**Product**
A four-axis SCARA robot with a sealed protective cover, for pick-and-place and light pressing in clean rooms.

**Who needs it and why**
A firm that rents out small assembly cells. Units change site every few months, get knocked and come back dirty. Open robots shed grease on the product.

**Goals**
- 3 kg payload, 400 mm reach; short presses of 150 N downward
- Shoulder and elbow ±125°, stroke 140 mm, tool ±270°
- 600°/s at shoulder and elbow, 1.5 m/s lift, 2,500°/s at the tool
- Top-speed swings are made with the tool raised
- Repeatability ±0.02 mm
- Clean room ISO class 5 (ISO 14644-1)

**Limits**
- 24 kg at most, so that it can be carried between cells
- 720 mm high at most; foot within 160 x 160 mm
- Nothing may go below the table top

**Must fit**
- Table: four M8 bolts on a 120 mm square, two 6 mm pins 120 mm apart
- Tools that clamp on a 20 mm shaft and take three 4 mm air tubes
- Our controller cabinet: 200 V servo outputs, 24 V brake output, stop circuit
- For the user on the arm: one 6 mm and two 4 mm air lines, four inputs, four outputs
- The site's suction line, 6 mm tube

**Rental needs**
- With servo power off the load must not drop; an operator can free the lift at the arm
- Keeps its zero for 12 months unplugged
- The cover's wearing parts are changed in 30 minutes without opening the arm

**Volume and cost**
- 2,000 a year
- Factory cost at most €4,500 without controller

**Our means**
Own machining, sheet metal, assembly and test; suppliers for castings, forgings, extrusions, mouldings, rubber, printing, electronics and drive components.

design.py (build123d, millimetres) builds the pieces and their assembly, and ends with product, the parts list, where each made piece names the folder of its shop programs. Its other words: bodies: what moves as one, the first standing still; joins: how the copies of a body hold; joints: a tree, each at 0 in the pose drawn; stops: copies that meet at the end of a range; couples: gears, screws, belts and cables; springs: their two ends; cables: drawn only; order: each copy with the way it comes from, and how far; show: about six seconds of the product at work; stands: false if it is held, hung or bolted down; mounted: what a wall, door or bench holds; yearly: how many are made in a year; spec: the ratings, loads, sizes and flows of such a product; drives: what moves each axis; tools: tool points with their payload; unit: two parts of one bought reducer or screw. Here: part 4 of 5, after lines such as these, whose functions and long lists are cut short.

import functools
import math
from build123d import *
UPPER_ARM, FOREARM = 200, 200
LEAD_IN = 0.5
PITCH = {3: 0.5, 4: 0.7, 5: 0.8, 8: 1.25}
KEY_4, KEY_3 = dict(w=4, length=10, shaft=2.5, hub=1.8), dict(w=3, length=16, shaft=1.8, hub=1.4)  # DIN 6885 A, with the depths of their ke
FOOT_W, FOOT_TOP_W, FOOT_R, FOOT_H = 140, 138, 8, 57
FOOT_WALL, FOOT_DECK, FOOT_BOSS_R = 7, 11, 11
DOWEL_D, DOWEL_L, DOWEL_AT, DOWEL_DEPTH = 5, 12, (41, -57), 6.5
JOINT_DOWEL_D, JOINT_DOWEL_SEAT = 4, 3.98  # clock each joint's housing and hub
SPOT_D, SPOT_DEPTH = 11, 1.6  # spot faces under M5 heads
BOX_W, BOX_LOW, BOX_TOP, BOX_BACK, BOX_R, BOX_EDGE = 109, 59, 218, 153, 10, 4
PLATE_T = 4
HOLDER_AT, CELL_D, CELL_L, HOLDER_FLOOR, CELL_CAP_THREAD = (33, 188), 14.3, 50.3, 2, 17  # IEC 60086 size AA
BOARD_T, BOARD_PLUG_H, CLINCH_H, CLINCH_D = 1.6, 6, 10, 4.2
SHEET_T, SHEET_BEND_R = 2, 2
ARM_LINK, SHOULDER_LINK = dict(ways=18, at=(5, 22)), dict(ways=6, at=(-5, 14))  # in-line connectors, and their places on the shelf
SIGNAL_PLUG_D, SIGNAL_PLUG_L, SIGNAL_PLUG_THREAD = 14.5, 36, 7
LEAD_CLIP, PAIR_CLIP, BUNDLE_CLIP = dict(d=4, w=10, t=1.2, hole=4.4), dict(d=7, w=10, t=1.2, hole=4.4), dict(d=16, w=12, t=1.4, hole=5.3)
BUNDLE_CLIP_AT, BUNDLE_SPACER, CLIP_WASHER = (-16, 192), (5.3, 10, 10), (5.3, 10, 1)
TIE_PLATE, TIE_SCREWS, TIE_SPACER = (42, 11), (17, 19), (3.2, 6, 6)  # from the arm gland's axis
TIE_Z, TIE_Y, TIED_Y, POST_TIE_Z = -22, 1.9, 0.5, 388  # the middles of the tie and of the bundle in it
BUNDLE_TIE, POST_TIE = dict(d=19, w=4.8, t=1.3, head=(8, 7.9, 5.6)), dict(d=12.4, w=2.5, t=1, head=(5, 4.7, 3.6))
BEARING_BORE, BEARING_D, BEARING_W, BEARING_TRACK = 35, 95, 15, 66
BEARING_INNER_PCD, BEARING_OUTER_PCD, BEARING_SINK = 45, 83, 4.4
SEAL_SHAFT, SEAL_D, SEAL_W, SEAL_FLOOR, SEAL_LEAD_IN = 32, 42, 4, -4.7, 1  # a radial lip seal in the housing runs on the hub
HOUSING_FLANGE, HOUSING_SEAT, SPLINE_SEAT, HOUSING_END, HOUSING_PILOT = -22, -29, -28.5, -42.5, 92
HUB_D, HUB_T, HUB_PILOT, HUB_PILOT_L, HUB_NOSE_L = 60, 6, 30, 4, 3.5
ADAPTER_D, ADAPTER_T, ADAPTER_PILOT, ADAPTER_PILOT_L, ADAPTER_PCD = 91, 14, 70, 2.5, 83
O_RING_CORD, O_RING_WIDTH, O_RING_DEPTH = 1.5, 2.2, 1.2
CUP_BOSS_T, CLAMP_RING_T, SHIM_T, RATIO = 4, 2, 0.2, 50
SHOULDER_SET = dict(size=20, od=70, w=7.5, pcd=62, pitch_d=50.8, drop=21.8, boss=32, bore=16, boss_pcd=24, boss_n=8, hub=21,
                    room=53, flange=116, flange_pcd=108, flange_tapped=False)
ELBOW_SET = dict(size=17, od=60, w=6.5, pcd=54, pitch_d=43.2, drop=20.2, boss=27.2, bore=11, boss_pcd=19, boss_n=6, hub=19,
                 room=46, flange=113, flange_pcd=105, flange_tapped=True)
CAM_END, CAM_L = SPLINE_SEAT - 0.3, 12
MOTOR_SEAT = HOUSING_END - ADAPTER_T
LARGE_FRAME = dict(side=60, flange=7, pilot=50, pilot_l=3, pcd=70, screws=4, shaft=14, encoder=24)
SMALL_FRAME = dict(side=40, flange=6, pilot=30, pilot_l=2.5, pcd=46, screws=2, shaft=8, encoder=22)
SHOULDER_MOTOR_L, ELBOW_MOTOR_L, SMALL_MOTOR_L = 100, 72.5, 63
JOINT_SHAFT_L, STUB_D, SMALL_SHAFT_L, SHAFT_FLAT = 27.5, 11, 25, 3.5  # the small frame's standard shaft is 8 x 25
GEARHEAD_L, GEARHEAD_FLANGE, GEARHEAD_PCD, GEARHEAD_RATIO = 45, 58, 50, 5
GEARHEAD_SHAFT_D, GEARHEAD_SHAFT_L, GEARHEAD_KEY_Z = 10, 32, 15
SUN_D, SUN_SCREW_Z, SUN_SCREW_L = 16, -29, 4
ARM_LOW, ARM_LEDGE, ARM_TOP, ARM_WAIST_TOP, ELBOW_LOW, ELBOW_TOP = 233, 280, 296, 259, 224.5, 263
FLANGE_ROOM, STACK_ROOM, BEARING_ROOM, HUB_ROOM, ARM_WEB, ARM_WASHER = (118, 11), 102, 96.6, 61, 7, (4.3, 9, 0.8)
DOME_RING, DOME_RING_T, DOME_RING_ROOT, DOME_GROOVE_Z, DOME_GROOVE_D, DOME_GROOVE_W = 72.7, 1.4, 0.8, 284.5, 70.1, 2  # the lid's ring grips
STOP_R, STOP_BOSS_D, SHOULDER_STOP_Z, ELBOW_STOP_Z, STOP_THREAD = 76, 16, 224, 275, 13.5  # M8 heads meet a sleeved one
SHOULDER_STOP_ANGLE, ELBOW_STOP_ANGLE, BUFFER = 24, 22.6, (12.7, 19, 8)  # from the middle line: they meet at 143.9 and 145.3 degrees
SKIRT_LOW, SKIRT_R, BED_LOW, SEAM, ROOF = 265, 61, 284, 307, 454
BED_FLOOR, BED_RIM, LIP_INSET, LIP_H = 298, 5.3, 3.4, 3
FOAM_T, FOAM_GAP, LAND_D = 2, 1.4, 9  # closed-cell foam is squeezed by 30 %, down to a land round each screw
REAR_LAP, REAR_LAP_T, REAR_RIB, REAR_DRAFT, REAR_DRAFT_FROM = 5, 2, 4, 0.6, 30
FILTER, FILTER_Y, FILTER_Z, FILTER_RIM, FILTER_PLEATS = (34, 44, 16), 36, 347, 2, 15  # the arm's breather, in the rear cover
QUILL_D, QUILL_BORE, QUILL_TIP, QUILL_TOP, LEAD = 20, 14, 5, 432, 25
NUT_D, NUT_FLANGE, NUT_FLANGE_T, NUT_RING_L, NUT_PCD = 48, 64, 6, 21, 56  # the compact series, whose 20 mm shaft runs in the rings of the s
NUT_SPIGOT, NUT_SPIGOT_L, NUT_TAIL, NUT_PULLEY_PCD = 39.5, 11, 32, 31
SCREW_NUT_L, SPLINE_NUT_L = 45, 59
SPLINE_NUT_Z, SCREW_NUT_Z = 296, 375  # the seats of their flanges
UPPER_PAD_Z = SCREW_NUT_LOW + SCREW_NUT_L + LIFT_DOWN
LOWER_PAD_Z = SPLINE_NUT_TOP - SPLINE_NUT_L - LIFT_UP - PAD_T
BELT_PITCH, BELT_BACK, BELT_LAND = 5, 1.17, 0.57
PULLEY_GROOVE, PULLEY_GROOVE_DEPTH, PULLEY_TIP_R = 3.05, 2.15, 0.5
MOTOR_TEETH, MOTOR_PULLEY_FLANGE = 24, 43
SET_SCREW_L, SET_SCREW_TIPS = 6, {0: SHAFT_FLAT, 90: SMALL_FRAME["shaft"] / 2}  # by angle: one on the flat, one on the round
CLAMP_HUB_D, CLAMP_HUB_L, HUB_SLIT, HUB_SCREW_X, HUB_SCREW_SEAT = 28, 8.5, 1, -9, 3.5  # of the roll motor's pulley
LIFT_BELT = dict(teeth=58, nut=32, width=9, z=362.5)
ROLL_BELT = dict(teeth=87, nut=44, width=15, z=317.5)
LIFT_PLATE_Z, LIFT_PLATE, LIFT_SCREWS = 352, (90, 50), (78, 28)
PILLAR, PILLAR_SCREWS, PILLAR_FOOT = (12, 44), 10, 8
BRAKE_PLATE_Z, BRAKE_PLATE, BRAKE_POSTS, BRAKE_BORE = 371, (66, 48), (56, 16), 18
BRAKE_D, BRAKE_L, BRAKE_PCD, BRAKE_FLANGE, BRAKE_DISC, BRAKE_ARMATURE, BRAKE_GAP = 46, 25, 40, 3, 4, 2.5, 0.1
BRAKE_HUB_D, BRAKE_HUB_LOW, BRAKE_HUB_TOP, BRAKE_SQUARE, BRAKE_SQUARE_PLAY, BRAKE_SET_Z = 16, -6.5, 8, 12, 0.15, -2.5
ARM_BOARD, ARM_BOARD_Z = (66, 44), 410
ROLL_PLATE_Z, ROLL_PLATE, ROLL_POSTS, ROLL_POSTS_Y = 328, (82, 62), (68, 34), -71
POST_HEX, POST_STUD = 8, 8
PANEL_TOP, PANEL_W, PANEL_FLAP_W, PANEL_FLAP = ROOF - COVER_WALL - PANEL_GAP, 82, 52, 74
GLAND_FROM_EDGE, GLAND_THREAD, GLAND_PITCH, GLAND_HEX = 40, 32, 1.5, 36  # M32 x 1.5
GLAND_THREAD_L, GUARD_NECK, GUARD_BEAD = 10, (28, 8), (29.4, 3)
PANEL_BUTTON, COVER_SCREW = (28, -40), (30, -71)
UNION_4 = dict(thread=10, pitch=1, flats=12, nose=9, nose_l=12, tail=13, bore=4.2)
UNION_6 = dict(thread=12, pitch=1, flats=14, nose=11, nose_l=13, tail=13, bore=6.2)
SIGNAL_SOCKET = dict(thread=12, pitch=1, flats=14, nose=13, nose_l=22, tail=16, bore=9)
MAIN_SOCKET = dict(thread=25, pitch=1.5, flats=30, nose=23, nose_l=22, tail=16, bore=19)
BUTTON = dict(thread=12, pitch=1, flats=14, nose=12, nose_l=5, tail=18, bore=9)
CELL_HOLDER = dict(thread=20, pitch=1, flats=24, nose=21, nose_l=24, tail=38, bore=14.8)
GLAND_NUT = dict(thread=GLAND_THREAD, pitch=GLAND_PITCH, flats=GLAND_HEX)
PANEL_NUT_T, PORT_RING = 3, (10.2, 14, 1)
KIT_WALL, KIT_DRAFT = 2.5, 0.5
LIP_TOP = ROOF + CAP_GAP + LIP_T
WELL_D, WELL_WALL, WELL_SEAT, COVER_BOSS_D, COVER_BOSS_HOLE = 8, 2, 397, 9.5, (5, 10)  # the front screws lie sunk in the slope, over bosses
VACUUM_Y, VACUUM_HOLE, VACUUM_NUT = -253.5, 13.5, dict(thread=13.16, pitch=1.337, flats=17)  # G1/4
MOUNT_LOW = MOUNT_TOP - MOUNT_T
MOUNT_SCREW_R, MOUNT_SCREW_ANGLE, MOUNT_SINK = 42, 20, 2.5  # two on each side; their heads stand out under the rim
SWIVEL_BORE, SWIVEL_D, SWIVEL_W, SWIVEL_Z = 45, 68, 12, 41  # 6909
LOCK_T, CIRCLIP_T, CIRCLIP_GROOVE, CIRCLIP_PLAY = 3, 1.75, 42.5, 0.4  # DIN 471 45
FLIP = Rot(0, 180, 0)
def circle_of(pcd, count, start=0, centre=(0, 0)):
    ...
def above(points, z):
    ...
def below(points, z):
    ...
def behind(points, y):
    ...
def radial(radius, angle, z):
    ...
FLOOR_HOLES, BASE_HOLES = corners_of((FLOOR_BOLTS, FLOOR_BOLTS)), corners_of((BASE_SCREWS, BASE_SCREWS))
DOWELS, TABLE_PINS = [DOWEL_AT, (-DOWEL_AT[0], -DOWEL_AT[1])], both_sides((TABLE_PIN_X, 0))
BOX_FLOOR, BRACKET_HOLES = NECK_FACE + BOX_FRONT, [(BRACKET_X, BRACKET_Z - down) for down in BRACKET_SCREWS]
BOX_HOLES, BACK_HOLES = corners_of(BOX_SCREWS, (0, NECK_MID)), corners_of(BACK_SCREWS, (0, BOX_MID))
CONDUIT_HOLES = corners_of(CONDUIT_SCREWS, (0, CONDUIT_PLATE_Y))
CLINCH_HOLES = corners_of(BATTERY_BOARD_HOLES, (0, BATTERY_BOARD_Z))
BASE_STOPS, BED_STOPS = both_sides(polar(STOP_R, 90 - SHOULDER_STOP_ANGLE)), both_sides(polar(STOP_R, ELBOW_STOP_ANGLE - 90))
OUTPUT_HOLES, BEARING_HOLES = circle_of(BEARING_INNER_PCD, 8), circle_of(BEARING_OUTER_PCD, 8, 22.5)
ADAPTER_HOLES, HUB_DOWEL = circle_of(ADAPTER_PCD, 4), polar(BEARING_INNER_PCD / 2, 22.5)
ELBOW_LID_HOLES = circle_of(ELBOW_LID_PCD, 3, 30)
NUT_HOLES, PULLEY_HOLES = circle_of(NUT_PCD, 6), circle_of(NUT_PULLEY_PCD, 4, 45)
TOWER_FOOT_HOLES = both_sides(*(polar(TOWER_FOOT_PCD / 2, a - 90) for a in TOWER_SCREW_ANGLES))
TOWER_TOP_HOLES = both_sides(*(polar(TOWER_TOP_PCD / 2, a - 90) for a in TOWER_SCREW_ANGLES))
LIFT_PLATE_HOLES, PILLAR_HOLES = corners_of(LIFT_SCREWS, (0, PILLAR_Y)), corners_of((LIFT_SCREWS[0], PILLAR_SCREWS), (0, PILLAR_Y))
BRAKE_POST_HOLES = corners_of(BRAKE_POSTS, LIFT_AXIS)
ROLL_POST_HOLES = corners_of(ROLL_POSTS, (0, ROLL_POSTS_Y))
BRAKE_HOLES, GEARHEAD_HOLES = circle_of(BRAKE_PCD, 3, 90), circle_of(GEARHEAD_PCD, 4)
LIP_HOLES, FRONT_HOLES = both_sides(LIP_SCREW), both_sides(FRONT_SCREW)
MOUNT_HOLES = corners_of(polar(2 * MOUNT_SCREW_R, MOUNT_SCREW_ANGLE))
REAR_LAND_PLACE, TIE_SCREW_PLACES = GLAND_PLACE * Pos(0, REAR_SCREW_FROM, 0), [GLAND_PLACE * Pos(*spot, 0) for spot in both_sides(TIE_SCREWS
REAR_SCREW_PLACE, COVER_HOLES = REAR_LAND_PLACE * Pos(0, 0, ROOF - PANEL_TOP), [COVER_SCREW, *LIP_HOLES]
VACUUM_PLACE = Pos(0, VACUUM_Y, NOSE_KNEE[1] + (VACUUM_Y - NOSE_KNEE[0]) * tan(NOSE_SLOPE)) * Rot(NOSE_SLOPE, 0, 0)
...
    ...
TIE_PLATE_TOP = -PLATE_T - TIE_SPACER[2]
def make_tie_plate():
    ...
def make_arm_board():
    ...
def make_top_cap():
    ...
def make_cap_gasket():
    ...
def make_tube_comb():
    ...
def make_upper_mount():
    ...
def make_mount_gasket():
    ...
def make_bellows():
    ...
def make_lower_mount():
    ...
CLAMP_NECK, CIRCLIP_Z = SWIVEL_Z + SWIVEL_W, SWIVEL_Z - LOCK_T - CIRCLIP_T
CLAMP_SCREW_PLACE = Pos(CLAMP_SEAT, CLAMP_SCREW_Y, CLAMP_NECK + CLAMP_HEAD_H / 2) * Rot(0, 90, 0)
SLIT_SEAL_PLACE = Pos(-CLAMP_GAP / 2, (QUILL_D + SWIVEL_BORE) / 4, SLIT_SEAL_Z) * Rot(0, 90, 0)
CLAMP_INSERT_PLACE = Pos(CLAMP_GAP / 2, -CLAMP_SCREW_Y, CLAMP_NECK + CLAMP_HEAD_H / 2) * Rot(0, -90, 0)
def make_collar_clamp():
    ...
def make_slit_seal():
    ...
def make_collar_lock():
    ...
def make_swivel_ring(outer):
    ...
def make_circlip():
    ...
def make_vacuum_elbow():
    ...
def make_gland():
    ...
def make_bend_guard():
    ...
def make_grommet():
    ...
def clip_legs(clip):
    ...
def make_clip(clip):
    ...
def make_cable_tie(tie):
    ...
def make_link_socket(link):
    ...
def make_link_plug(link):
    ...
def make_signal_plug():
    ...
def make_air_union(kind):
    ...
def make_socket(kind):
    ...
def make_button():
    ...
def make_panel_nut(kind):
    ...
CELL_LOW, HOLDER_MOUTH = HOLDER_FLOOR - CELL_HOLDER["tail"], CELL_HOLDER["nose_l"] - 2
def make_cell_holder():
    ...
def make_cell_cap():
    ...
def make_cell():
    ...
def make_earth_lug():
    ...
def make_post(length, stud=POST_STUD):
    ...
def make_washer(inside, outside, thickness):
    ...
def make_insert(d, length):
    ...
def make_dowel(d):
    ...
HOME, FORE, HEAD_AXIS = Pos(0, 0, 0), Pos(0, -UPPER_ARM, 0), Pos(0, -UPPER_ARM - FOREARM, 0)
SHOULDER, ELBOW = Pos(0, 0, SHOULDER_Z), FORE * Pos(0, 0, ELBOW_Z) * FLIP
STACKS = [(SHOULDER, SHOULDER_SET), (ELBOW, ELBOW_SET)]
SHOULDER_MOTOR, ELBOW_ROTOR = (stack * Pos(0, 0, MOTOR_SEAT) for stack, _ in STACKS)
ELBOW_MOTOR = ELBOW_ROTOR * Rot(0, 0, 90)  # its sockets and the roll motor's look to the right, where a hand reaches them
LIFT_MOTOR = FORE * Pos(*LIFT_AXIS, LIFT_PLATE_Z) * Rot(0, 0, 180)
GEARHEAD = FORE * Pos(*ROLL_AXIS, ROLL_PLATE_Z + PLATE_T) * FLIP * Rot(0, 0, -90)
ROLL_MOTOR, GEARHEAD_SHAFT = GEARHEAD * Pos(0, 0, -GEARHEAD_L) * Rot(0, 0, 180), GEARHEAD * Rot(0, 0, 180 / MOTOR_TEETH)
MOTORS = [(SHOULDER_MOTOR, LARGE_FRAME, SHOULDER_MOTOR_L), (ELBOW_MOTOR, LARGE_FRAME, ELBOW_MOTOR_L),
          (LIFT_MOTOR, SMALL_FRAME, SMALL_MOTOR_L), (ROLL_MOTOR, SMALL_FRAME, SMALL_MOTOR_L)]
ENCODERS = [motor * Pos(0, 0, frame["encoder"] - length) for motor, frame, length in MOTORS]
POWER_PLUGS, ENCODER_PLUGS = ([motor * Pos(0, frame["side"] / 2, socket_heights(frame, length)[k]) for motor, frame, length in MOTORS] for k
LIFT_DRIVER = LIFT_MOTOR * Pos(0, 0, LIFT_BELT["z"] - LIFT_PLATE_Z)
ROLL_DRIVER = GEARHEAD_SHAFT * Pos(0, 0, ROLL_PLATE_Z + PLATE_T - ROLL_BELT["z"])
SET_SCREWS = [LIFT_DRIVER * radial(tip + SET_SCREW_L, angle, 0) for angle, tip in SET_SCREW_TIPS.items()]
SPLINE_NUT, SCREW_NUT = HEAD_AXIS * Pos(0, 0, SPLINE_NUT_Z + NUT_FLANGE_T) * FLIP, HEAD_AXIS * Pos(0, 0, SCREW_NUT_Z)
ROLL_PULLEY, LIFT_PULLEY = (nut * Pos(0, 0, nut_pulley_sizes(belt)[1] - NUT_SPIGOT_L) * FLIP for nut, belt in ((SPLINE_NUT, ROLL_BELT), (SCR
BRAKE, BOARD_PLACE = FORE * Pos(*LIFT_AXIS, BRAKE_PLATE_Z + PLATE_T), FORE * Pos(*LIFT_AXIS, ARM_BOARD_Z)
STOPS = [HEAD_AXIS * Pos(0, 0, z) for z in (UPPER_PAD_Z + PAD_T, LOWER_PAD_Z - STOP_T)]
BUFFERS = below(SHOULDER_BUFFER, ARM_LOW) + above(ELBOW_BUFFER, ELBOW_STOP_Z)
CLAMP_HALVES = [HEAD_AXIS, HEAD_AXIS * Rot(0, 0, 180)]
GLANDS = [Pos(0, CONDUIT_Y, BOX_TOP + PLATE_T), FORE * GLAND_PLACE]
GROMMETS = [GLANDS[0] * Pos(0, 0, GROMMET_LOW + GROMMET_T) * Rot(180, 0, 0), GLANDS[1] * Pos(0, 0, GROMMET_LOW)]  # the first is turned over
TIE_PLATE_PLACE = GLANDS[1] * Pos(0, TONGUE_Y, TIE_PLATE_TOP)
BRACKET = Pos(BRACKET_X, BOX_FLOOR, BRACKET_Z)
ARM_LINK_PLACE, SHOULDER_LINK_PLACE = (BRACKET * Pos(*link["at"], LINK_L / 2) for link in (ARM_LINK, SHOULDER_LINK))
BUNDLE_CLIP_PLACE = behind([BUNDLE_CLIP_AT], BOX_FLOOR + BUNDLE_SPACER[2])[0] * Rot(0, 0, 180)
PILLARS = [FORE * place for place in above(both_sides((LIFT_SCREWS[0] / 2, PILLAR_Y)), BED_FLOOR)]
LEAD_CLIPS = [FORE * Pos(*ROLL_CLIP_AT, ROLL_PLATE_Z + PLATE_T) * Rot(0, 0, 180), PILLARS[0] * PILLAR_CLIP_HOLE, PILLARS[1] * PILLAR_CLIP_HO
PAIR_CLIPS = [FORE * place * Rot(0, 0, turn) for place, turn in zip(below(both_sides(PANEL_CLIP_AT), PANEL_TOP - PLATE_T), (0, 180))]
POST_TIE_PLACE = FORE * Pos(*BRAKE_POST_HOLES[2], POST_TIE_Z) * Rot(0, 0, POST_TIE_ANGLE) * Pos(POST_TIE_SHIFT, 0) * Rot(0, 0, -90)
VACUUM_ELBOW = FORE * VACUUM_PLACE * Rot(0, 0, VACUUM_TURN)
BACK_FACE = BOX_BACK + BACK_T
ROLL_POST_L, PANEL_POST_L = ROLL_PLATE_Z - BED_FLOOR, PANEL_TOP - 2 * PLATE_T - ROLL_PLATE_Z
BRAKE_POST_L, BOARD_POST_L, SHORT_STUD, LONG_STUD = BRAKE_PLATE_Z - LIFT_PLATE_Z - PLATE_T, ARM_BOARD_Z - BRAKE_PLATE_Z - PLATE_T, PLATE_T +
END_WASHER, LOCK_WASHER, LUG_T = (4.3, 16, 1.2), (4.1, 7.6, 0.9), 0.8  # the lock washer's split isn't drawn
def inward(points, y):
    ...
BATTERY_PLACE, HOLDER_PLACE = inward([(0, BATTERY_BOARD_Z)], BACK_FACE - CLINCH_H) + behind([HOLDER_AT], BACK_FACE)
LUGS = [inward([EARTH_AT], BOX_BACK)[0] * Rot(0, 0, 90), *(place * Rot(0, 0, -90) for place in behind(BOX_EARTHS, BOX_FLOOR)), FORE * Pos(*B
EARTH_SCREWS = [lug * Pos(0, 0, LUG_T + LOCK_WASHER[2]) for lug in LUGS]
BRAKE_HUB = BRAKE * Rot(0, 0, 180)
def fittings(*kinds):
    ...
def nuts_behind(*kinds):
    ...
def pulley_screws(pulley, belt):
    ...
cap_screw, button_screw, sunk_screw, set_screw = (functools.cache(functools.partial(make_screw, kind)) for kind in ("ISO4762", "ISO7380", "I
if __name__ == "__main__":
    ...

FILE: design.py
    outer_ring, inner_ring, adapter, o_ring, key = make_bearing_outer_ring(), make_bearing_inner_ring(), make_motor_adapter(), make_o_ring(ADAPTER_PILOT), make_key(KEY_4)
    motor_o_ring, arm_washer = make_o_ring(LARGE_FRAME["pilot"]), make_washer(*ARM_WASHER)
    large_encoder, small_encoder, small_motor, plug = make_encoder(LARGE_FRAME), make_encoder(SMALL_FRAME), make_motor(SMALL_FRAME, SMALL_MOTOR_L), make_plug()
    dowel, buffer, grommet, guard, gland, nut_ring = make_dowel(DOWEL_D), make_washer(*BUFFER), make_grommet(), make_bend_guard(), make_gland(), make_nut_ring()
    stop_collar, stop_pad, collar_clamp, post = make_stop_collar(), make_stop_pad(), make_collar_clamp(), functools.cache(make_post)
    end_washer, standoff, insert = make_washer(*END_WASHER), make_washer(3, CLINCH_D, CLINCH_H), make_insert(4, 8)
    small_union, large_union, signal_socket, main_socket = make_air_union(UNION_4), make_air_union(UNION_6), make_socket(SIGNAL_SOCKET), make_socket(MAIN_SOCKET)
    small_nut, middle_nut, large_nut = make_panel_nut(UNION_4), make_panel_nut(UNION_6), make_panel_nut(MAIN_SOCKET)
    joint_dowel, output_seal, lug, lock_washer, pillar, slit_seal = make_dowel(JOINT_DOWEL_D), make_output_seal(), make_earth_lug(), make_washer(*LOCK_WASHER), make_lift_pillar(), make_slit_seal()
    small_rotor, signal_plug, lead_clip, pair_clip = make_small_rotor(), make_signal_plug(), make_clip(LEAD_CLIP), make_clip(PAIR_CLIP)
    tie_spacer, port_ring = make_washer(*TIE_SPACER), make_washer(*PORT_RING)
    assembly = Compound(children=[
        HOME * make_foot(),  # Foot-1
        HOME * make_base(),  # Base-1
        *[place * dowel for place in above(DOWELS, FOOT_H - DOWEL_L / 2)],  # Dowel
        *[place * cap_screw(5, 20) for place in below(BASE_HOLES, FOOT_H - FOOT_DECK + SPOT_DEPTH)],  # Foot screw
        HOME * make_cable_box(),  # Cable box-1
        *[place * cap_screw(5, 16) for place in behind(BOX_HOLES, BOX_FLOOR - SPOT_DEPTH)],  # Box screw
        HOME * make_connector_plate(),  # Connector plate-1
        *[place * button_screw(4, 12) for place in behind(BACK_HOLES, BACK_FACE)],  # Connector plate screw
        HOME * make_conduit_plate(),  # Conduit plate-1
        *[place * button_screw(4, 10) for place in above(CONDUIT_HOLES, BOX_TOP + PLATE_T)],  # Conduit plate screw
        *[place * standoff for place in inward(CLINCH_HOLES, BACK_FACE)],  # Standoff
        BATTERY_PLACE * make_battery_board(),  # Battery board-1
        *[place * button_screw(3, 6) for place in inward(CLINCH_HOLES, BACK_FACE - CLINCH_H - BOARD_T)],  # Battery board screw
        HOLDER_PLACE * make_cell_holder(),  # Cell holder-1
        HOLDER_PLACE * Pos(0, 0, CELL_LOW) * make_cell(),  # Cell-1
        HOLDER_PLACE * make_cell_cap(),  # Cell cap-1
        nuts_behind(CELL_HOLDER)[0] * make_panel_nut(CELL_HOLDER),  # Holder nut-1
        *[place * lug for place in LUGS],  # Earth lug
        *[place * Pos(0, 0, LUG_T) * lock_washer for place in LUGS],  # Lock washer
        EARTH_SCREWS[0] * cap_screw(4, 6),  # Earth screw-1
        *[place * cap_screw(4, 16) for place in EARTH_SCREWS[1:-1]],  # Box earth screw
        EARTH_SCREWS[-1] * cap_screw(4, 8),  # Arm earth screw-1
        *[place * small_union for place in fittings(UNION_4)],  # Small air union
        *[place * large_union for place in fittings(UNION_6)],  # Large air union
        *[place * signal_socket for place in fittings(SIGNAL_SOCKET)],  # Signal socket
        fittings(MAIN_SOCKET)[0] * main_socket,  # Power socket-1
        fittings(MAIN_SOCKET)[1] * main_socket,  # Encoder socket-1
        fittings(BUTTON)[0] * make_button(),  # Brake release button-1
        *[place * small_nut for place in nuts_behind(UNION_4)],  # Small panel nut
        *[place * middle_nut for place in nuts_behind(UNION_6, SIGNAL_SOCKET, BUTTON)],  # Panel nut
        *[place * large_nut for place in nuts_behind(MAIN_SOCKET)],  # Large panel nut
        GLANDS[0] * gland,  # Base gland-1
        GLANDS[1] * gland,  # Arm gland-1
        GLANDS[1] * Pos(0, 0, -PLATE_T) * make_panel_nut(GLAND_NUT),  # Gland nut-1
        *[place * guard for place in GLANDS],  # Bend guard
        *[place * grommet for place in GROMMETS],  # Grommet
        *[place * Pos(0, 0, -SIGNAL_SOCKET["tail"]) * signal_plug for place in fittings(SIGNAL_SOCKET)],  # Signal plug
        BRACKET * make_plug_bracket(),  # Plug bracket-1
        *[place * button_screw(4, 8) for place in behind(BRACKET_HOLES, BOX_FLOOR + SHEET_T)],  # Bracket screw
        ARM_LINK_PLACE * make_link_socket(ARM_LINK),  # Arm line socket-1
        ARM_LINK_PLACE * make_link_plug(ARM_LINK),  # Arm line plug-1
        SHOULDER_LINK_PLACE * make_link_socket(SHOULDER_LINK),  # Shoulder line socket-1
        SHOULDER_LINK_PLACE * make_link_plug(SHOULDER_LINK),  # Shoulder line plug-1
        BUNDLE_CLIP_PLACE * FLIP * make_washer(*BUNDLE_SPACER),  # Clip spacer-1
        BUNDLE_CLIP_PLACE * make_clip(BUNDLE_CLIP),  # Bundle clip-1
        BUNDLE_CLIP_PLACE * Pos(0, 0, clip_legs(BUNDLE_CLIP)) * make_washer(*CLIP_WASHER),  # Clip washer-1
        BUNDLE_CLIP_PLACE * Pos(0, 0, clip_legs(BUNDLE_CLIP) + CLIP_WASHER[2]) * cap_screw(5, 20),  # Bundle clip screw-1
        TIE_PLATE_PLACE * make_tie_plate(),  # Tie plate-1
        *[FORE * place * Pos(0, 0, TIE_PLATE_TOP) * tie_spacer for place in TIE_SCREW_PLACES],  # Tie plate spacer
        *[FORE * place * Pos(0, 0, TIE_PLATE_TOP - SHEET_T) * FLIP * cap_screw(3, 12) for place in TIE_SCREW_PLACES],  # Tie plate screw
        GLANDS[1] * Pos(0, TIE_Y, TIE_Z) * make_cable_tie(BUNDLE_TIE),  # Bundle tie-1
        POST_TIE_PLACE * make_cable_tie(POST_TIE),  # Post tie-1
        *[place * lead_clip for place in LEAD_CLIPS],  # Lead clip
        *[place * pair_clip for place in PAIR_CLIPS],  # Pair clip
        *[place * Pos(0, 0, clip_legs(LEAD_CLIP)) * button_screw(4, 8) for place in LEAD_CLIPS + PAIR_CLIPS],  # Clip screw

        SHOULDER * make_shoulder_housing(),  # Shoulder housing-1
        ELBOW * make_elbow_housing(),  # Elbow housing-1
        *[stack * Pos(*flange_dowel(gear), HOUSING_SEAT - DOWEL_L / 2) * joint_dowel for stack, gear in STACKS],  # Housing dowel
        *[stack * Pos(0, 0, SEAL_FLOOR) * output_seal for stack, _ in STACKS],  # Output seal
        *[stack * outer_ring for stack, _ in STACKS],  # Joint bearing outer ring
        *[stack * inner_ring for stack, _ in STACKS],  # Joint bearing inner ring
        *[stack * place * cap_screw(4, 20) for stack, _ in STACKS for place in above(BEARING_HOLES, BEARING_W - BEARING_SINK)],  # Bearing screw
        SHOULDER * make_shoulder_hub(),  # Shoulder hub-1
        ELBOW * make_elbow_hub(),  # Elbow hub-1
        *[stack * Pos(*HUB_DOWEL, BEARING_W) * joint_dowel for stack, _ in STACKS],  # Hub dowel
        SHOULDER * Pos(0, 0, cup_face(SHOULDER_SET)) * make_cup_ring(SHOULDER_SET, SHIM_T),  # Shoulder friction shim-1
        ELBOW * Pos(0, 0, cup_face(ELBOW_SET)) * make_cup_ring(ELBOW_SET, SHIM_T),  # Elbow friction shim-1
        SHOULDER * make_flexspline(SHOULDER_SET),  # Shoulder flexspline-1
        ELBOW * make_flexspline(ELBOW_SET),  # Elbow flexspline-1
        SHOULDER * Pos(0, 0, cup_face(SHOULDER_SET) - CUP_BOSS_T - CLAMP_RING_T) * make_shoulder_clamp_ring(),  # Shoulder clamp ring-1
        ELBOW * Pos(0, 0, cup_face(ELBOW_SET) - CUP_BOSS_T - CLAMP_RING_T) * make_elbow_clamp_ring(),  # Elbow clamp ring-1
        *[stack * place * cap_screw(3, 12) for stack, gear in STACKS for place in below(cup_holes(gear), cup_face(gear) - CUP_BOSS_T - CLAMP_RING_T)],  # Cup screw
        SHOULDER * make_circular_spline(SHOULDER_SET),  # Shoulder circular spline-1
        ELBOW * make_circular_spline(ELBOW_SET),  # Elbow circular spline-1
        *[stack * place * cap_screw(3, 14) for stack, gear in STACKS for place in below(circle_of(gear["pcd"], 12), SPLINE_SEAT - gear["w"])],  # Spline screw
        *[stack * Pos(0, 0, HOUSING_END + O_RING_DEPTH / 2) * o_ring for stack, _ in STACKS],  # O-ring
        *[stack * Pos(0, 0, MOTOR_SEAT + O_RING_DEPTH / 2) * motor_o_ring for stack, _ in STACKS],  # Motor O-ring
        *[stack * adapter for stack, _ in STACKS],  # Motor adapter
        *[stack * place * cap_screw(4, 25) for stack, _ in STACKS for place in below(ADAPTER_HOLES, MOTOR_SEAT)],  # Adapter screw
        SHOULDER_MOTOR * make_motor(LARGE_FRAME, SHOULDER_MOTOR_L),  # Shoulder motor-1
        SHOULDER_MOTOR * make_joint_rotor(SHOULDER_MOTOR_L),  # Shoulder rotor-1
        ENCODERS[0] * large_encoder,  # Shoulder encoder-1
        ELBOW_MOTOR * make_motor(LARGE_FRAME, ELBOW_MOTOR_L),  # Elbow motor-1
        ELBOW_ROTOR * make_joint_rotor(ELBOW_MOTOR_L),  # Elbow rotor-1
        ENCODERS[1] * large_encoder,  # Elbow encoder-1
        *[motor * place * cap_screw(4, 14) for motor, frame, _ in MOTORS[:2] for place in below(motor_holes(frame), -frame["flange"])],  # Joint motor screw
        *[stack * key_place(KEY_4, STUB_D, CAM_END - CAM_L / 2) * key for stack, _ in STACKS],  # Key
        SHOULDER * make_wave_generator(SHOULDER_SET),  # Shoulder wave generator-1
        ELBOW * make_wave_generator(ELBOW_SET),  # Elbow wave generator-1
        *[stack * Pos(0, 0, CAM_END) * end_washer for stack, _ in STACKS],  # End washer
        *[stack * Pos(0, 0, CAM_END + END_WASHER[2]) * cap_screw(4, 10) for stack, _ in STACKS],  # End screw
        *[place * plug for place in POWER_PLUGS],  # Power plug
        *[place * plug for place in ENCODER_PLUGS],  # Encoder plug
        *[SHOULDER * place * cap_screw(4, 14) for place in above(flange_holes(SHOULDER_SET), HOUSING_FLANGE)],  # Shoulder flange screw
        *[FORE * place * cap_screw(4, 14) for place in above(flange_holes(ELBOW_SET), BED_FLOOR)],  # Elbow flange screw

        HOME * make_first_arm(),  # First arm-1
        *[stack * place * arm_washer for stack, _ in STACKS for place in above(OUTPUT_HOLES, BEARING_W + HUB_T + ARM_WEB)],  # Arm washer
        *[stack * place * cap_screw(4, 25) for stack, _ in STACKS for place in above(OUTPUT_HOLES, BEARING_W + HUB_T + ARM_WEB + ARM_WASHER[2])],  # Arm screw
        HOME * make_shoulder_lid(),  # Shoulder lid-1
        Pos(0, 0, DOME_GROOVE_Z + DOME_GROOVE_W / 2) * o_ring,  # Lid O-ring-1
        FORE * Pos(0, 0, ELBOW_LOW) * make_elbow_lid(),  # Elbow lid-1
        *[FORE * place * sunk_screw(3, 10) for place in below(ELBOW_LID_HOLES, ELBOW_LOW)],  # Elbow lid screw
        *[place * cap_screw(8, 12) for place in BUFFERS + above(BASE_STOPS, SHOULDER_STOP_Z) + below(round_about((0, -UPPER_ARM), BED_STOPS), BED_LOW)],  # Stop screw
        *[place * buffer for place in BUFFERS],  # Buffer

        FORE * make_bed(),  # Second arm bed-1
        SPLINE_NUT * nut_ring,  # Spline nut ring-1
        SPLINE_NUT * make_nut(SPLINE_NUT_L, True),  # Spline nut-1
        SCREW_NUT * nut_ring,  # Screw nut ring-1
        SCREW_NUT * make_nut(SCREW_NUT_L, False),  # Screw nut-1
        *[HEAD_AXIS * place * cap_screw(4, 12) for z in (SPLINE_NUT_Z, SCREW_NUT_Z) for place in above(NUT_HOLES, z + NUT_FLANGE_T)],  # Nut flange screw
        ROLL_PULLEY * make_roll_pulley(),  # Roll pulley-1
        *[place * cap_screw(4, 25) for place in pulley_screws(ROLL_PULLEY, ROLL_BELT)],  # Roll pulley screw
        LIFT_PULLEY * make_lift_pulley(),  # Lift pulley-1
        *[place * cap_screw(4, 20) for place in pulley_screws(LIFT_PULLEY, LIFT_BELT)],  # Lift pulley screw
        HEAD_AXIS * make_nut_housing(),  # Nut housing-1
        HEAD_AXIS * make_nut_adapter(),  # Nut adapter-1
        *[HEAD_AXIS * place * cap_screw(4, 16) for place in below(TOWER_FOOT_HOLES, BED_LOW + 4.5) + above(TOWER_TOP_HOLES, NUT_ADAPTER_TOP)],  # Nut housing screw
        HEAD_AXIS * make_quill(),  # Quill-1
        HEAD_AXIS * Pos(0, 0, QUILL_TIP + LEAD_IN) * make_quill_plug(),  # Quill plug-1
        HEAD_AXIS * Pos(0, 0, QUILL_TOP) * make_quill_bush(),  # Quill bush-1
        *[place * stop_collar for place in STOPS],  # Stop collar
        *[place * STOP_SCREW_PLACE * cap_screw(4, 12) for place in STOPS],  # Stop collar screw
        *[HEAD_AXIS * Pos(0, 0, z) * stop_pad for z in (UPPER_PAD_Z, LOWER_PAD_Z)],  # Stop pad

        *[place * pillar for place in PILLARS],  # Lift pillar
        *[FORE * place * cap_screw(4, 16) for place in above(PILLAR_HOLES, BED_FLOOR + PILLAR_FOOT)],  # Pillar screw
        FORE * make_lift_plate(),  # Lift motor plate-1
        *[FORE * place * cap_screw(4, 12) for place in above(LIFT_PLATE_HOLES, LIFT_PLATE_Z + PLATE_T)],  # Lift plate screw
        LIFT_MOTOR * small_motor,  # Lift motor-1
        LIFT_MOTOR * small_rotor,  # Lift rotor-1
        ENCODERS[2] * small_encoder,  # Lift encoder-1
        *[LIFT_MOTOR * place * cap_screw(4, 10) for place in below(motor_holes(SMALL_FRAME), -SMALL_FRAME["flange"])],  # Lift motor screw
        LIFT_DRIVER * make_lift_motor_pulley(),  # Lift motor pulley-1
        *[place * set_screw(3, SET_SCREW_L) for place in SET_SCREWS],  # Set screw
        HEAD_AXIS * Pos(0, 0, LIFT_BELT["z"]) * make_belt(LIFT_BELT),  # Lift belt-1
        *[FORE * place * post(BRAKE_POST_L, SHORT_STUD) for place in above(BRAKE_POST_HOLES, LIFT_PLATE_Z + PLATE_T)],  # Brake post
        FORE * make_brake_plate(),  # Brake plate-1
        BRAKE_HUB * make_brake_hub(),  # Brake hub-1
        BRAKE_HUB * radial(SHAFT_FLAT + SUN_SCREW_L, 0, BRAKE_SET_Z) * set_screw(4, SUN_SCREW_L),  # Brake hub screw-1
        BRAKE_HUB * make_brake_disc(),  # Brake disc-1
        BRAKE * make_brake(),  # Brake-1
        *[BRAKE * place * cap_screw(3, 30) for place in above(BRAKE_HOLES, BRAKE_L)],  # Brake screw
        *[FORE * place * post(BOARD_POST_L, LONG_STUD) for place in above(BRAKE_POST_HOLES, BRAKE_PLATE_Z + PLATE_T)],  # Board post
        BOARD_PLACE * make_arm_board(),  # Arm board-1
        *[FORE * place * button_screw(4, 8) for place in above(BRAKE_POST_HOLES, ARM_BOARD_Z + BOARD_T)],  # Arm board screw

        *[FORE * place * post(ROLL_POST_L) for place in above(ROLL_POST_HOLES, BED_FLOOR)],  # Roll post
        FORE * make_roll_plate(),  # Roll motor plate-1
        GEARHEAD * make_gearhead(),  # Gearhead-1
        GEARHEAD_SHAFT * make_gearhead_shaft(),  # Gearhead shaft-1
        GEARHEAD * Rot(0, 0, 180) * make_gearhead_sun(),  # Gearhead sun-1
        GEARHEAD * Pos(-SHAFT_FLAT - SUN_SCREW_L, 0, SUN_SCREW_Z) * Rot(0, -90, 0) * set_screw(4, SUN_SCREW_L),  # Sun screw-1
        *[GEARHEAD * place * cap_screw(4, 10) for place in below(GEARHEAD_HOLES, -SMALL_FRAME["flange"])],  # Gearhead screw
        ROLL_MOTOR * small_motor,  # Roll motor-1
        ROLL_MOTOR * small_rotor,  # Roll rotor-1
        ENCODERS[3] * small_encoder,  # Roll encoder-1
        *[ROLL_MOTOR * place * cap_screw(4, 14) for place in below(motor_holes(SMALL_FRAME), -SMALL_FRAME["flange"])],  # Roll motor screw
        GEARHEAD_SHAFT * key_place(KEY_3, GEARHEAD_SHAFT_D, GEARHEAD_KEY_Z) * make_key(KEY_3),  # Pulley key-1
        ROLL_DRIVER * make_roll_motor_pulley(),  # Roll motor pulley-1

        ROLL_DRIVER * HUB_SCREW_PLACE * cap_screw(3, 12),  # Hub clamp screw-1
        HEAD_AXIS * Pos(0, 0, ROLL_BELT["z"]) * make_belt(ROLL_BELT),  # Roll belt-1
        *[FORE * place * post(PANEL_POST_L, LONG_STUD) for place in above(ROLL_POST_HOLES, ROLL_PLATE_Z + PLATE_T)],  # Panel post
        FORE * make_user_panel(),  # User panel-1
        *[FORE * place * sunk_screw(4, 12) for place in above(ROLL_POST_HOLES, PANEL_TOP)],  # Panel screw
        FORE * make_panel_gasket(),  # Panel gasket-1
        FORE * make_seam_gasket(),  # Seam gasket-1
        FORE * make_arm_cover(),  # Arm cover-1
        FORE * make_rear_cover(),  # Rear cover-1
        FORE * make_lap_tape(1),  # Right lap tape-1
        FORE * make_lap_tape(-1),  # Left lap tape-1
        FORE * Pos(0, FILTER_Y, FILTER_Z) * make_filter(),  # Breather filter-1
        *[FORE * place * button_screw(4, 10) for place in (Pos(*COVER_SCREW, ROOF), REAR_SCREW_PLACE)],  # Cover screw

        FORE * make_top_cap(),  # Top cap-1
        FORE * make_cap_gasket(),  # Cap gasket-1
        FORE * make_tube_comb(),  # Tube comb-1
        VACUUM_ELBOW * make_vacuum_elbow(),  # Vacuum elbow-1
        FORE * VACUUM_PLACE * Pos(0, 0, -KIT_WALL) * make_panel_nut(VACUUM_NUT),  # Vacuum nut-1
        *[FORE * place * port_ring for place in PORT_PLACES],  # Port ring
        *[FORE * place * cap_screw(4, 14) for place in above(LIP_HOLES, LIP_TOP)],  # Cap screw
        *[FORE * place * cap_screw(4, 10) for place in above(FRONT_HOLES, WELL_SEAT)],  # Nose screw
        *[FORE * place * insert for place in above(FRONT_HOLES, WELL_SEAT - KIT_WALL)],  # Cover insert
        HEAD_AXIS * make_mount_gasket(),  # Mount gasket-1
        HEAD_AXIS * make_upper_mount(),  # Upper bellows mount-1
        *[HEAD_AXIS * place * cap_screw(5, 16) for place in below(MOUNT_HOLES, MOUNT_LOW + MOUNT_SINK)],  # Mount screw
        HEAD_AXIS * make_bellows(),  # Bellows-1
        HEAD_AXIS * make_lower_mount(),  # Lower bellows mount-1
        HEAD_AXIS * Pos(0, 0, SWIVEL_Z) * make_swivel_ring(True),  # Swivel outer ring-1
        HEAD_AXIS * Pos(0, 0, SWIVEL_Z) * make_swivel_ring(False),  # Swivel inner ring-1
        *[half * collar_clamp for half in CLAMP_HALVES],  # Collar clamp
        *[half * CLAMP_INSERT_PLACE * insert for half in CLAMP_HALVES],  # Collar insert
        *[half * SLIT_SEAL_PLACE * slit_seal for half in CLAMP_HALVES],  # Slit seal
        *[half * CLAMP_SCREW_PLACE * cap_screw(4, 16) for half in CLAMP_HALVES],  # Collar screw
        HEAD_AXIS * Pos(0, 0, SWIVEL_Z - LOCK_T) * make_collar_lock(),  # Collar lock-1
        HEAD_AXIS * Pos(0, 0, CIRCLIP_Z) * make_circlip(),  # Circlip-1
    ])


# ---------------------------------------------------------------- the product

YELLOW, YELLOW_ABS, BLACK, NYLON = "#ecd014 paint", "#ecd014 plastic", "#111111 paint", "#f1f2f0 plastic"
CAST, BAR, PLATE = "aluminium A356", "aluminium 6061-T6", "mild steel S235"  # the foundry treats the castings to T6 before they are machined
TOP, UNDER, REAR, FRONT, RIGHT, LEFT = [0, 0, 1], [0, 0, -1], [0, 1, 0], [0, -1, 0], [1, 0, 0], [-1, 0, 0]


def some(name, *numbers):
    """Copies by number: (8) is the first eight, (9, 16) the next eight."""
    return [f"{name}-{k}" for k in range(numbers[0] if len(numbers) > 1 else 1, numbers[-1] + 1)]


def one(*names):
    return [f"{name}-1" for name in names]


def point(place, *offset):
    return [round(v, 2) for v in (place * Pos(*offset) if offset else place).position]


def heading(place, *way):
    return [round(v, 3) for v in (place * Pos(*way)).position - place.position]


def made(folder, material, finish, **more):
    return {"folder": folder, "material": material, "finish": finish, **more}


def bought(name, material, finish, grams, *threads, **more):
    return {"bought": name, "material": material, "finish": finish, "grams": grams, **({"threads": list(threads)} if threads else {}), **more}


def thread(male, d, start, end, spot=(0, 0), pitch=None):
    return {"male": male, "d": d, "pitch": pitch or PITCH[d], "from": [*spot, start], "to": [*spot, end]}


def side_thread(start, end, z, angle=0, d=4):
    return {"male": False, "d": d, "pitch": PITCH[d], "from": point(radial(start, angle, z)), "to": point(radial(end, angle, z))}


def standard(name, finish="blackened steel"):
    return {"bought": name, "finish": finish}


def fitting(name, kind, grams, finish="nickel"):
    return bought(name, "brass", finish, grams, thread(True, kind["thread"], 0, -kind["tail"], pitch=kind["pitch"]))


def panel_nut(kind, grams):
    return bought(f"panel nut M{kind['thread']} x {kind['pitch']}", "brass", "nickel", grams, thread(False, kind["thread"], 0, -PANEL_NUT_T, pitch=kind["pitch"]))


def hex_post(length, stud=POST_STUD):
    return bought(f"male-female hexagon standoff M4 x {length} + {stud}, {POST_HEX} across flats, steel", "steel", "zinc steel", round(0.43 * length),
                  thread(True, 4, 0, -stud), thread(False, 4, length, length - 12))


def servo(link, watts, torque, frame, grams, *threads):
    shaft = f"shaft {frame['shaft']} x {SMALL_SHAFT_L} with a flat" if frame is SMALL_FRAME else f"shaft {frame['shaft']} x {JOINT_SHAFT_L}, stepped to {STUB_D} with keyway and M4 end"
    name = f"AC servo motor {watts} W, 200 V, {torque} N m, 6500 rpm, {frame['side']} mm frame, {shaft}, with shaft seal and absolute encoder"
    return {f"{link} motor": bought(name, "steel", "black paint", grams[0]), f"{link} rotor": bought(name, "steel", "bright steel", grams[1], *threads),
            f"{link} encoder": bought(name, "PBT", "#b3201a plastic", grams[2])}


def strain_wave(link, gear, torque, grams):
    name = f"strain wave reducer, high-torque cup component set {gear['size']}, {RATIO} to 1, {torque} N m, {gear['drop'] + gear['w']:g} long as mounted, rigid plug with keyed bore {STUB_D}"
    return {**{f"{link} {part}": bought(name, "alloy steel", "bright steel", g) for part, g in zip(("circular spline", "flexspline", "wave generator"), grams)},
            f"{link} friction shim": bought(f"diamond-coated friction shim for a size {gear['size']} cup, friction 0.5", "spring steel", "grey steel", 0.7)}


def timing_belt(belt, grams):
    return bought(f"timing belt round-tooth 5 mm, {belt['width']} wide, endless, {belt['teeth'] * BELT_PITCH} long, {belt['teeth']} teeth", "rubber", "black rubber", grams, flexible=True)


def timing_pulley(belt, hub, grams, *threads):
    return bought(f"timing pulley HTD 5M, {MOTOR_TEETH} teeth, {belt['width']} mm belt, {hub}", "aluminium 6061", "aluminium", grams, *threads)


def p_clip(clip, grams):
    return bought(f"nylon P-clip {clip['d']} mm, {clip['w']} wide, M{int(clip['hole'])}, black", "pa6", "black plastic", grams, flexible=True)


def spacer(size, grams):
    return bought(f"aluminium round spacer M{int(size[0])} x {size[2]}, plain, outside {size[1]}", "aluminium", "aluminium", grams)


def line_connector(name, link, grams):
    return {f"{name} line {half}": bought(f"latching crimp connector, 3 mm pitch, {link['ways']} ways, 250 V, 8 A, {kind}", "PA66", "black plastic", grams)
            for half, kind in (("socket", "snap-in panel housing"), ("plug", "cable housing"))}


CROSSED_ROLLER = "bolted crossed roller bearing 35 x 95 x 15, static 22.3 kN, sealed"
SCREW_SPLINE = f"ball screw and spline {QUILL_D} x {LEAD}, hollow, compact series, with two rotary nuts in angular ball bearings, rings {NUT_D}, flanges {NUT_FLANGE}, holes on {NUT_PCD}"
PLANETARY = f"planetary gearbox {GEARHEAD_RATIO} to 1, 40 mm frame, 6 N m, for a motor shaft {SMALL_FRAME['shaft']} x {SMALL_SHAFT_L}, keyed output {GEARHEAD_SHAFT_D} x {GEARHEAD_SHAFT_L}"
SPRING_BRAKE = "spring-applied brake 0.5 N m, 24 V, 46 x 25, with friction flange"
PANEL_CELL = "panel-mounted battery holder 1 x AA, M20 x 1, with screw cap and leads"
SWIVEL = "zirconia ball bearing 6909 2RS, 45 x 68 x 12"
SHAFT_END = thread(False, 4, JOINT_SHAFT_L, JOINT_SHAFT_L - 12)
HUB_THREAD = {"male": False, "d": 3, "pitch": PITCH[3], "from": point(HUB_SCREW_PLACE, 0, 0, -HUB_SCREW_SEAT - HUB_SLIT / 2), "to": point(HUB_SCREW_PLACE, 0, 0, -CLAMP_HUB_D / 2)}
NUT_THREADS = [thread(False, 4, -NUT_SPIGOT_L, 10 - NUT_SPIGOT_L, spot) for spot in PULLEY_HOLES]
GLAND_MALE = thread(True, GLAND_THREAD, 0, -GLAND_THREAD_L, pitch=GLAND_PITCH)

PIECES = {
    "Foot": made("foot", CAST, BLACK),
    "Base": made("base", CAST, BLACK),
    "Cable box": made("cable_box", CAST, BLACK),
    "Connector plate": made("connector_plate", PLATE, BLACK),
    "Conduit plate": made("conduit_plate", PLATE, BLACK),
    "Battery board": made("battery_board", "FR4", "green plastic"),
    "Shoulder housing": made("shoulder_housing", BAR, "aluminium"),
    "Elbow housing": made("elbow_housing", BAR, "aluminium"),
    "Shoulder hub": made("shoulder_hub", "steel C45", "bright steel"),
    "Elbow hub": made("elbow_hub", "steel C45", "bright steel"),
    "Shoulder clamp ring": made("shoulder_clamp_ring", PLATE, "bright steel"),
    "Elbow clamp ring": made("elbow_clamp_ring", PLATE, "bright steel"),
    "Motor adapter": made("motor_adapter", BAR, "aluminium"),
    "First arm": made("first_arm", CAST, YELLOW),
    "Shoulder lid": made("shoulder_lid", "ABS", YELLOW_ABS),
    "Elbow lid": made("elbow_lid", "aluminium 5052-H32", YELLOW),
    "Second arm bed": made("bed", CAST, YELLOW),
    "Nut housing": made("nut_housing", BAR, "aluminium"),
    "Nut adapter": made("nut_adapter", BAR, "aluminium"),
    "Lift pulley": made("lift_pulley", BAR, "aluminium"),
    "Roll pulley": made("roll_pulley", BAR, "aluminium"),
    "Stop collar": made("stop_collar", "steel C45", "blackened steel"),
    "Grommet": made("grommet", "rubber NBR", "black rubber"),
    "Stop pad": made("stop_pad", "rubber NBR", "black rubber"),
    "Quill plug": made("quill_plug", "rubber NBR", "black rubber"),
    "Slit seal": made("slit_seal", "rubber NBR", "white rubber"),
    "Lift pillar": made("lift_pillar", BAR, "aluminium"),
    "Lift motor plate": made("lift_plate", PLATE, "zinc steel"),
    "Roll motor plate": made("roll_plate", PLATE, "zinc steel"),
    "Brake plate": made("brake_plate", PLATE, "grey steel"),
    "Arm board": made("arm_board", "FR4", "green plastic"),
    "User panel": made("user_panel", PLATE, "zinc steel"),
    "Tie plate": made("tie_plate", PLATE, "zinc steel"),
    "Plug bracket": made("plug_bracket", PLATE, "zinc steel"),
    "Panel gasket": made("panel_gasket", "foam", "black rubber"),
    "Seam gasket": made("seam_gasket", "foam", "#c9b010 rubber"),
    "Arm cover": made("arm_cover", "ABS", YELLOW_ABS),
    "Rear cover": made("rear_cover", "ABS", YELLOW_ABS),
    "Top cap": made("top_cap", "PA6", NYLON),
    "Upper bellows mount": made("upper_mount", "PA6", NYLON),
    "Lower bellows mount": made("lower_mount", "PA6", NYLON),
    "Collar clamp": made("collar_clamp", "PA6", NYLON),
    "Collar lock": made("collar_lock", "PA6", NYLON),
    "Bellows": made("bellows", "silicone", "#f0eeea rubber"),
    "Tube comb": made("tube_comb", "rubber NBR", "white rubber"),
    "Cap gasket": made("cap_gasket", "foam", "white rubber"),
    "Mount gasket": made("mount_gasket", "foam", "white rubber"),

    **servo("Shoulder", 400, 1.27, LARGE_FRAME, (900, 300, 90), SHAFT_END),
    **servo("Elbow", 200, 0.64, LARGE_FRAME, (640, 210, 90), SHAFT_END),
    **servo("Lift", 100, 0.32, SMALL_FRAME, (320, 90, 50)),
    **servo("Roll", 100, 0.32, SMALL_FRAME, (320, 90, 50)),
    **strain_wave("Shoulder", SHOULDER_SET, 33, (130, 56, 84)),
    **strain_wave("Elbow", ELBOW_SET, 21, (75, 30, 45)),
    "Joint bearing outer ring": bought(CROSSED_ROLLER, "bearing steel", "ground steel", 371),
    "Joint bearing inner ring": bought(CROSSED_ROLLER, "bearing steel", "ground steel", 249, *(thread(False, 4, BEARING_W, 0, spot) for spot in OUTPUT_HOLES)),
    "Quill": bought(SCREW_SPLINE, "bearing steel", "#4a4a4c steel", 510),
    "Screw nut": bought(SCREW_SPLINE, "bearing steel", "bright steel", 250, *NUT_THREADS),
    "Spline nut": bought(SCREW_SPLINE, "bearing steel", "bright steel", 300, *NUT_THREADS),
    "Screw nut ring": bought(SCREW_SPLINE, "bearing steel", "ground steel", 135),
    "Spline nut ring": bought(SCREW_SPLINE, "bearing steel", "ground steel", 135),
    "Gearhead": bought(PLANETARY, "steel", "grey steel", 280, *(thread(False, 4, -GEARHEAD_L, 10 - GEARHEAD_L, spot) for spot in motor_holes(SMALL_FRAME))),
    "Gearhead shaft": bought(PLANETARY, "steel", "bright steel", 70),
    "Gearhead sun": bought(PLANETARY, "steel", "bright steel", 20, side_thread(SHAFT_FLAT, SUN_D / 2, SUN_SCREW_Z)),
    "Brake": bought(SPRING_BRAKE, PLATE, "zinc steel", 190),
    "Brake disc": bought(SPRING_BRAKE, "steel", "black plastic", 10),
    "Brake hub": bought("square brake hub 12 mm, bore 8 with flat", "steel", "bright steel", 11, side_thread(SHAFT_FLAT, BRAKE_HUB_D / 2, BRAKE_SET_Z)),
    "Output seal": bought(f"rotary shaft seal {SEAL_SHAFT} x {SEAL_D} x {SEAL_W}, single lip, for grease, nbr", "rubber NBR", "black rubber", 3.7),
    "Quill bush": bought("flanged polymer bush 12 x 14 x 9", "acetal (POM)", "grey plastic", 0.7),
    "Lift belt": timing_belt(LIFT_BELT, 9),
    "Roll belt": timing_belt(ROLL_BELT, 22),
    "Lift motor pulley": timing_pulley(LIFT_BELT, "no hub, bore 8 with flat", 33, *(side_thread(tip, pulley_radius(MOTOR_TEETH) - PULLEY_GROOVE_DEPTH, 0, angle, 3) for angle, tip in SET_SCREW_TIPS.items())),
    "Roll motor pulley": timing_pulley(ROLL_BELT, "clamping hub, bore 10 with keyway", 58, HUB_THREAD),
    "Swivel outer ring": bought(SWIVEL, "zirconia", "white ceramic", 52),
    "Swivel inner ring": bought(SWIVEL, "zirconia", "white ceramic", 48),
    "Power plug": bought("angled motor plug, 4 pins and screen shell, 250 V, 10 A", "PBT", "black plastic", 6),
    "Encoder plug": bought("angled encoder plug, 7 pins and screen shell", "PBT", "black plastic", 5),
    **line_connector("Arm", ARM_LINK, 5),
    **line_connector("Shoulder", SHOULDER_LINK, 2),
    "Signal plug": bought("straight screened cable plug M12 x 1, 12 pins, 30 V, 1.5 A", "brass", "nickel", 16, thread(False, SIGNAL_SOCKET["thread"], SIGNAL_PLUG_THREAD, 0, pitch=SIGNAL_SOCKET["pitch"])),
    "Lead clip": p_clip(LEAD_CLIP, 0.55),
    "Pair clip": p_clip(PAIR_CLIP, 0.7),
    "Bundle clip": p_clip(BUNDLE_CLIP, 1.64),
    "Clip spacer": spacer(BUNDLE_SPACER, 1.52),
    "Tie plate spacer": spacer(TIE_SPACER, 0.33),
    "Bundle tie": bought("cable tie 4.8 x 200, nylon, 220 N", "pa66", "natural white nylon", 1.45, flexible=True),
    "Post tie": bought("cable tie 2.5 x 100, nylon, 80 N", "pa66", "natural white nylon", 0.3, flexible=True),
    "Breather filter": bought(f"pleated air filter element {FILTER[0]} x {FILTER[1]} x {FILTER[2]}, 1 micron, in a foam frame", "foam", "white plastic", 5),
    **{f"{side} lap tape": bought(f"self-adhesive closed-cell foam tape {REAR_LAP} x {FOAM_T}, film-faced, cut to length", "foam", "black rubber", 0.2) for side in ("Right", "Left")},
    "Port ring": bought("flat sealing ring DIN 7603 10 x 14 x 1, aluminium, for M10", "aluminium", "aluminium", 0.2),
    "Power socket": fitting("circular connector M25, 24 pins, panel, 250 V, 10 A", MAIN_SOCKET, 70),
    "Encoder socket": fitting("circular connector M25, 12 pins, panel, 50 V, 3 A", MAIN_SOCKET, 70),
    "Signal socket": fitting("panel feed-through M12 x 1 with long collar, screened, 12 pins, 30 V, 1.5 A", SIGNAL_SOCKET, 18),
    "Brake release button": fitting("panel push button 12 mm, momentary, 24 V, 2 A", BUTTON, 12),
    "Small air union": fitting("push-in bulkhead union for 4 mm tube, M10 x 1", UNION_4, 11),
    "Large air union": fitting("push-in bulkhead union for 6 mm tube, M12 x 1", UNION_6, 15),
    "Small panel nut": panel_nut(UNION_4, 1.2),
    "Panel nut": panel_nut(UNION_6, 1.5),
    "Large panel nut": panel_nut(MAIN_SOCKET, 7),
    "Vacuum elbow": bought("push-in swivel elbow G1/4 for 6 mm tube, with sealing flange", "brass", "chrome", 35, thread(True, VACUUM_NUT["thread"], 0, -7, pitch=VACUUM_NUT["pitch"])),
    "Vacuum nut": panel_nut(VACUUM_NUT, 3) | {"bought": "lock nut G1/4, 17 across flats"},
    "Base gland": bought("conduit gland M32 x 1.5 for 20 mm conduit, polyamide", "PA6", "black plastic", 32, GLAND_MALE),
    "Arm gland": bought("swivel conduit gland M32 x 1.5 for 20 mm conduit, metal", "aluminium", "nickel", 75, GLAND_MALE),
    "Bend guard": bought("slotted bend protector for 20 mm conduit", "TPE", "black rubber", 28),
    "Gland nut": panel_nut(GLAND_NUT, 8),
    "Cell holder": bought(PANEL_CELL, "PA6", "black plastic", 12, thread(True, CELL_HOLDER["thread"], 0, -CELL_HOLDER["tail"], pitch=CELL_HOLDER["pitch"]),
                          thread(False, CELL_CAP_THREAD, HOLDER_MOUTH, CELL_LOW + CELL_L - 1, pitch=1)),
    "Cell cap": bought(PANEL_CELL, "PA6", "black plastic", 4, thread(True, CELL_CAP_THREAD, HOLDER_MOUTH, CELL_LOW + CELL_L, pitch=1)),
    "Holder nut": panel_nut(CELL_HOLDER, 4.5),
    "Cell": bought("primary lithium cell ER14505, size AA, 3.6 V, 2.4 Ah", "steel", "blue plastic", 18),
    "Earth lug": bought("crimp ring terminal M4, 1.5-2.5 mm2", "copper", "tin", 1),
    "Buffer": bought("polyurethane rubber tube 12.7 x 19, 90 Shore A, cut 8 long", "rubber", "black rubber", 1.5),
    "Roll post": hex_post(ROLL_POST_L),
    "Brake post": hex_post(BRAKE_POST_L, SHORT_STUD),
    "Board post": hex_post(BOARD_POST_L, LONG_STUD),
    "Panel post": hex_post(PANEL_POST_L, LONG_STUD),
    "Key": bought("round-ended shaft key, 4 wide, 4 high, 10 long", "steel C45", "bright steel", 1.15),
    "Pulley key": bought("round-ended shaft key, 3 wide, 3 high, 16 long", "steel C45", "bright steel", 1.08),
    "End washer": bought("large or penny washer M4, 16 x 1.2, zinc steel", "steel", "zinc steel", 1.8),
    "Lock washer": bought("spring lock washer M4, DIN 127 B, 4.1 x 7.6 x 0.9", "spring steel", "zinc steel", 0.2),
    "Circlip": bought("shaft circlip DIN 471 45 x 1.75, stainless", "stainless spring steel", "stainless steel", 7.2, flexible=True),
    **{name: {"bought": "ORING 70x1.5"} for name in ("O-ring", "Lid O-ring")},
    "Motor O-ring": {"bought": "ORING 50x1.5"},
    "Arm washer": {"bought": "ISO7089 M4"},
    "Clip washer": {"bought": "ISO7089 M5"},
    "Dowel": {"bought": "ISO2338 5x12"},
    **{name: {"bought": "ISO2338 4x12"} for name in ("Housing dowel", "Hub dowel")},
    "Standoff": {"bought": "STANDOFF M3x10"},
    **{name: {"bought": "INSERT M4x8"} for name in ("Cover insert", "Collar insert")},
    **{name: standard(f"ISO4762 M{size}") for size, names in {
        "3x12": ["Cup screw", "Hub clamp screw", "Tie plate screw"], "3x14": ["Spline screw"], "3x30": ["Brake screw"], "4x6": ["Earth screw"], "4x8": ["Arm earth screw"], "4x10": ["End screw", "Lift motor screw", "Gearhead screw"],
        "4x12": ["Nut flange screw", "Stop collar screw", "Lift plate screw"], "4x14": ["Joint motor screw", "Shoulder flange screw", "Elbow flange screw", "Roll motor screw"],
        "4x16": ["Nut housing screw", "Pillar screw", "Box earth screw"], "4x20": ["Bearing screw", "Lift pulley screw"], "4x25": ["Adapter screw", "Arm screw", "Roll pulley screw"],
        "5x16": ["Box screw"], "5x20": ["Foot screw", "Bundle clip screw"], "8x12": ["Stop screw"]}.items() for name in names},
    **{name: standard(f"ISO4762 M{size}", "stainless steel") for name, size in {"Nose screw": "4x10", "Cap screw": "4x14", "Collar screw": "4x16", "Mount screw": "5x16"}.items()},
    "Connector plate screw": standard("ISO7380 M4x12"),
    "Conduit plate screw": standard("ISO7380 M4x10", "stainless steel"),
    "Battery board screw": standard("ISO7380 M3x6", "zinc steel"),
    **{name: standard("ISO7380 M4x8", "zinc steel") for name in ("Arm board screw", "Bracket screw", "Clip screw")},
    "Cover screw": standard("ISO7380 M4x10", "stainless steel"),
    "Elbow lid screw": standard("ISO10642 M3x10"),
    "Panel screw": standard("ISO10642 M4x12"),
    "Set screw": standard("ISO4026 M3x6"),
    **{name: standard("ISO4026 M4x4") for name in ("Sun screw", "Brake hub screw")},
}

BODIES = {
    "base": one("Foot", "Base"),
    "shoulder rotor": one("Shoulder rotor", "Shoulder wave generator", "Key", "End washer", "End screw"),
    "first arm": [*one("First arm", "Shoulder lid", "Elbow lid", "Shoulder hub", "Elbow hub", "Shoulder flexspline", "Elbow flexspline", "Shoulder clamp ring", "Elbow clamp ring",
                       "Shoulder friction shim", "Elbow friction shim", "Lid O-ring"),
                  *some("Joint bearing inner ring", 2), *some("Hub dowel", 2), *some("Cup screw", 14), *some("Arm screw", 16), *some("Arm washer", 16), *some("Elbow lid screw", 3), *some("Stop screw", 2), *some("Buffer", 2)],
    "elbow rotor": [*one("Elbow rotor", "Elbow wave generator"), "Key-2", "End washer-2", "End screw-2"],
    "second arm": [
        *one("Second arm bed", "Elbow housing", "Elbow circular spline", "Elbow motor", "Elbow encoder", "Spline nut ring", "Screw nut ring", "Nut housing", "Nut adapter",
             "Lift motor plate", "Lift motor", "Lift encoder", "Lift belt", "Brake plate", "Brake", "Arm board", "Roll motor plate", "Gearhead", "Roll motor", "Roll encoder", "Roll belt",
             "User panel", "Arm cover", "Rear cover", "Arm earth screw", "Brake release button", "Arm gland", "Gland nut", "Top cap", "Cap gasket", "Tube comb", "Vacuum nut", "Vacuum elbow", "Mount gasket",
             "Upper bellows mount", "Bellows", "Panel gasket", "Seam gasket", "Right lap tape", "Left lap tape", "Breather filter", "Tie plate", "Bundle tie", "Post tie"),
        "Signal plug-2", *some("Lead clip", 3), *some("Pair clip", 2), *some("Clip screw", 5), *some("Tie plate spacer", 2), *some("Tie plate screw", 2), *some("Port ring", 3),
        "Joint bearing outer ring-2", "O-ring-2", "Motor adapter-2", "Motor O-ring-2", *some("Stop screw", 5, 6), "Bend guard-2", "Grommet-2", "Large air union-2", "Signal socket-2",
        "Housing dowel-2", "Output seal-2", "Earth lug-5", "Lock washer-5",
        *some("Bearing screw", 9, 16), *some("Spline screw", 13, 24), *some("Adapter screw", 5, 8), *some("Joint motor screw", 5, 8), *some("Elbow flange screw", 8),
        *some("Power plug", 2, 4), *some("Encoder plug", 2, 4), *some("Nut flange screw", 12), *some("Nut housing screw", 8), *some("Brake screw", 3),
        *some("Small air union", 3, 7), *some("Small panel nut", 3, 7), *some("Panel nut", 3, 5),
        *(copy for name in ("Pillar screw", "Lift plate screw", "Brake post", "Board post", "Arm board screw", "Roll post", "Gearhead screw", "Panel post", "Panel screw", "Mount screw") for copy in some(name, 4)),
        *(copy for name in ("Lift pillar", "Cover screw", "Lift motor screw", "Roll motor screw", "Cover insert", "Cap screw", "Nose screw") for copy in some(name, 2))],
    "spline nut": [*one("Spline nut", "Roll pulley"), *some("Roll pulley screw", 4)],
    "screw nut": [*one("Screw nut", "Lift pulley"), *some("Lift pulley screw", 4)],
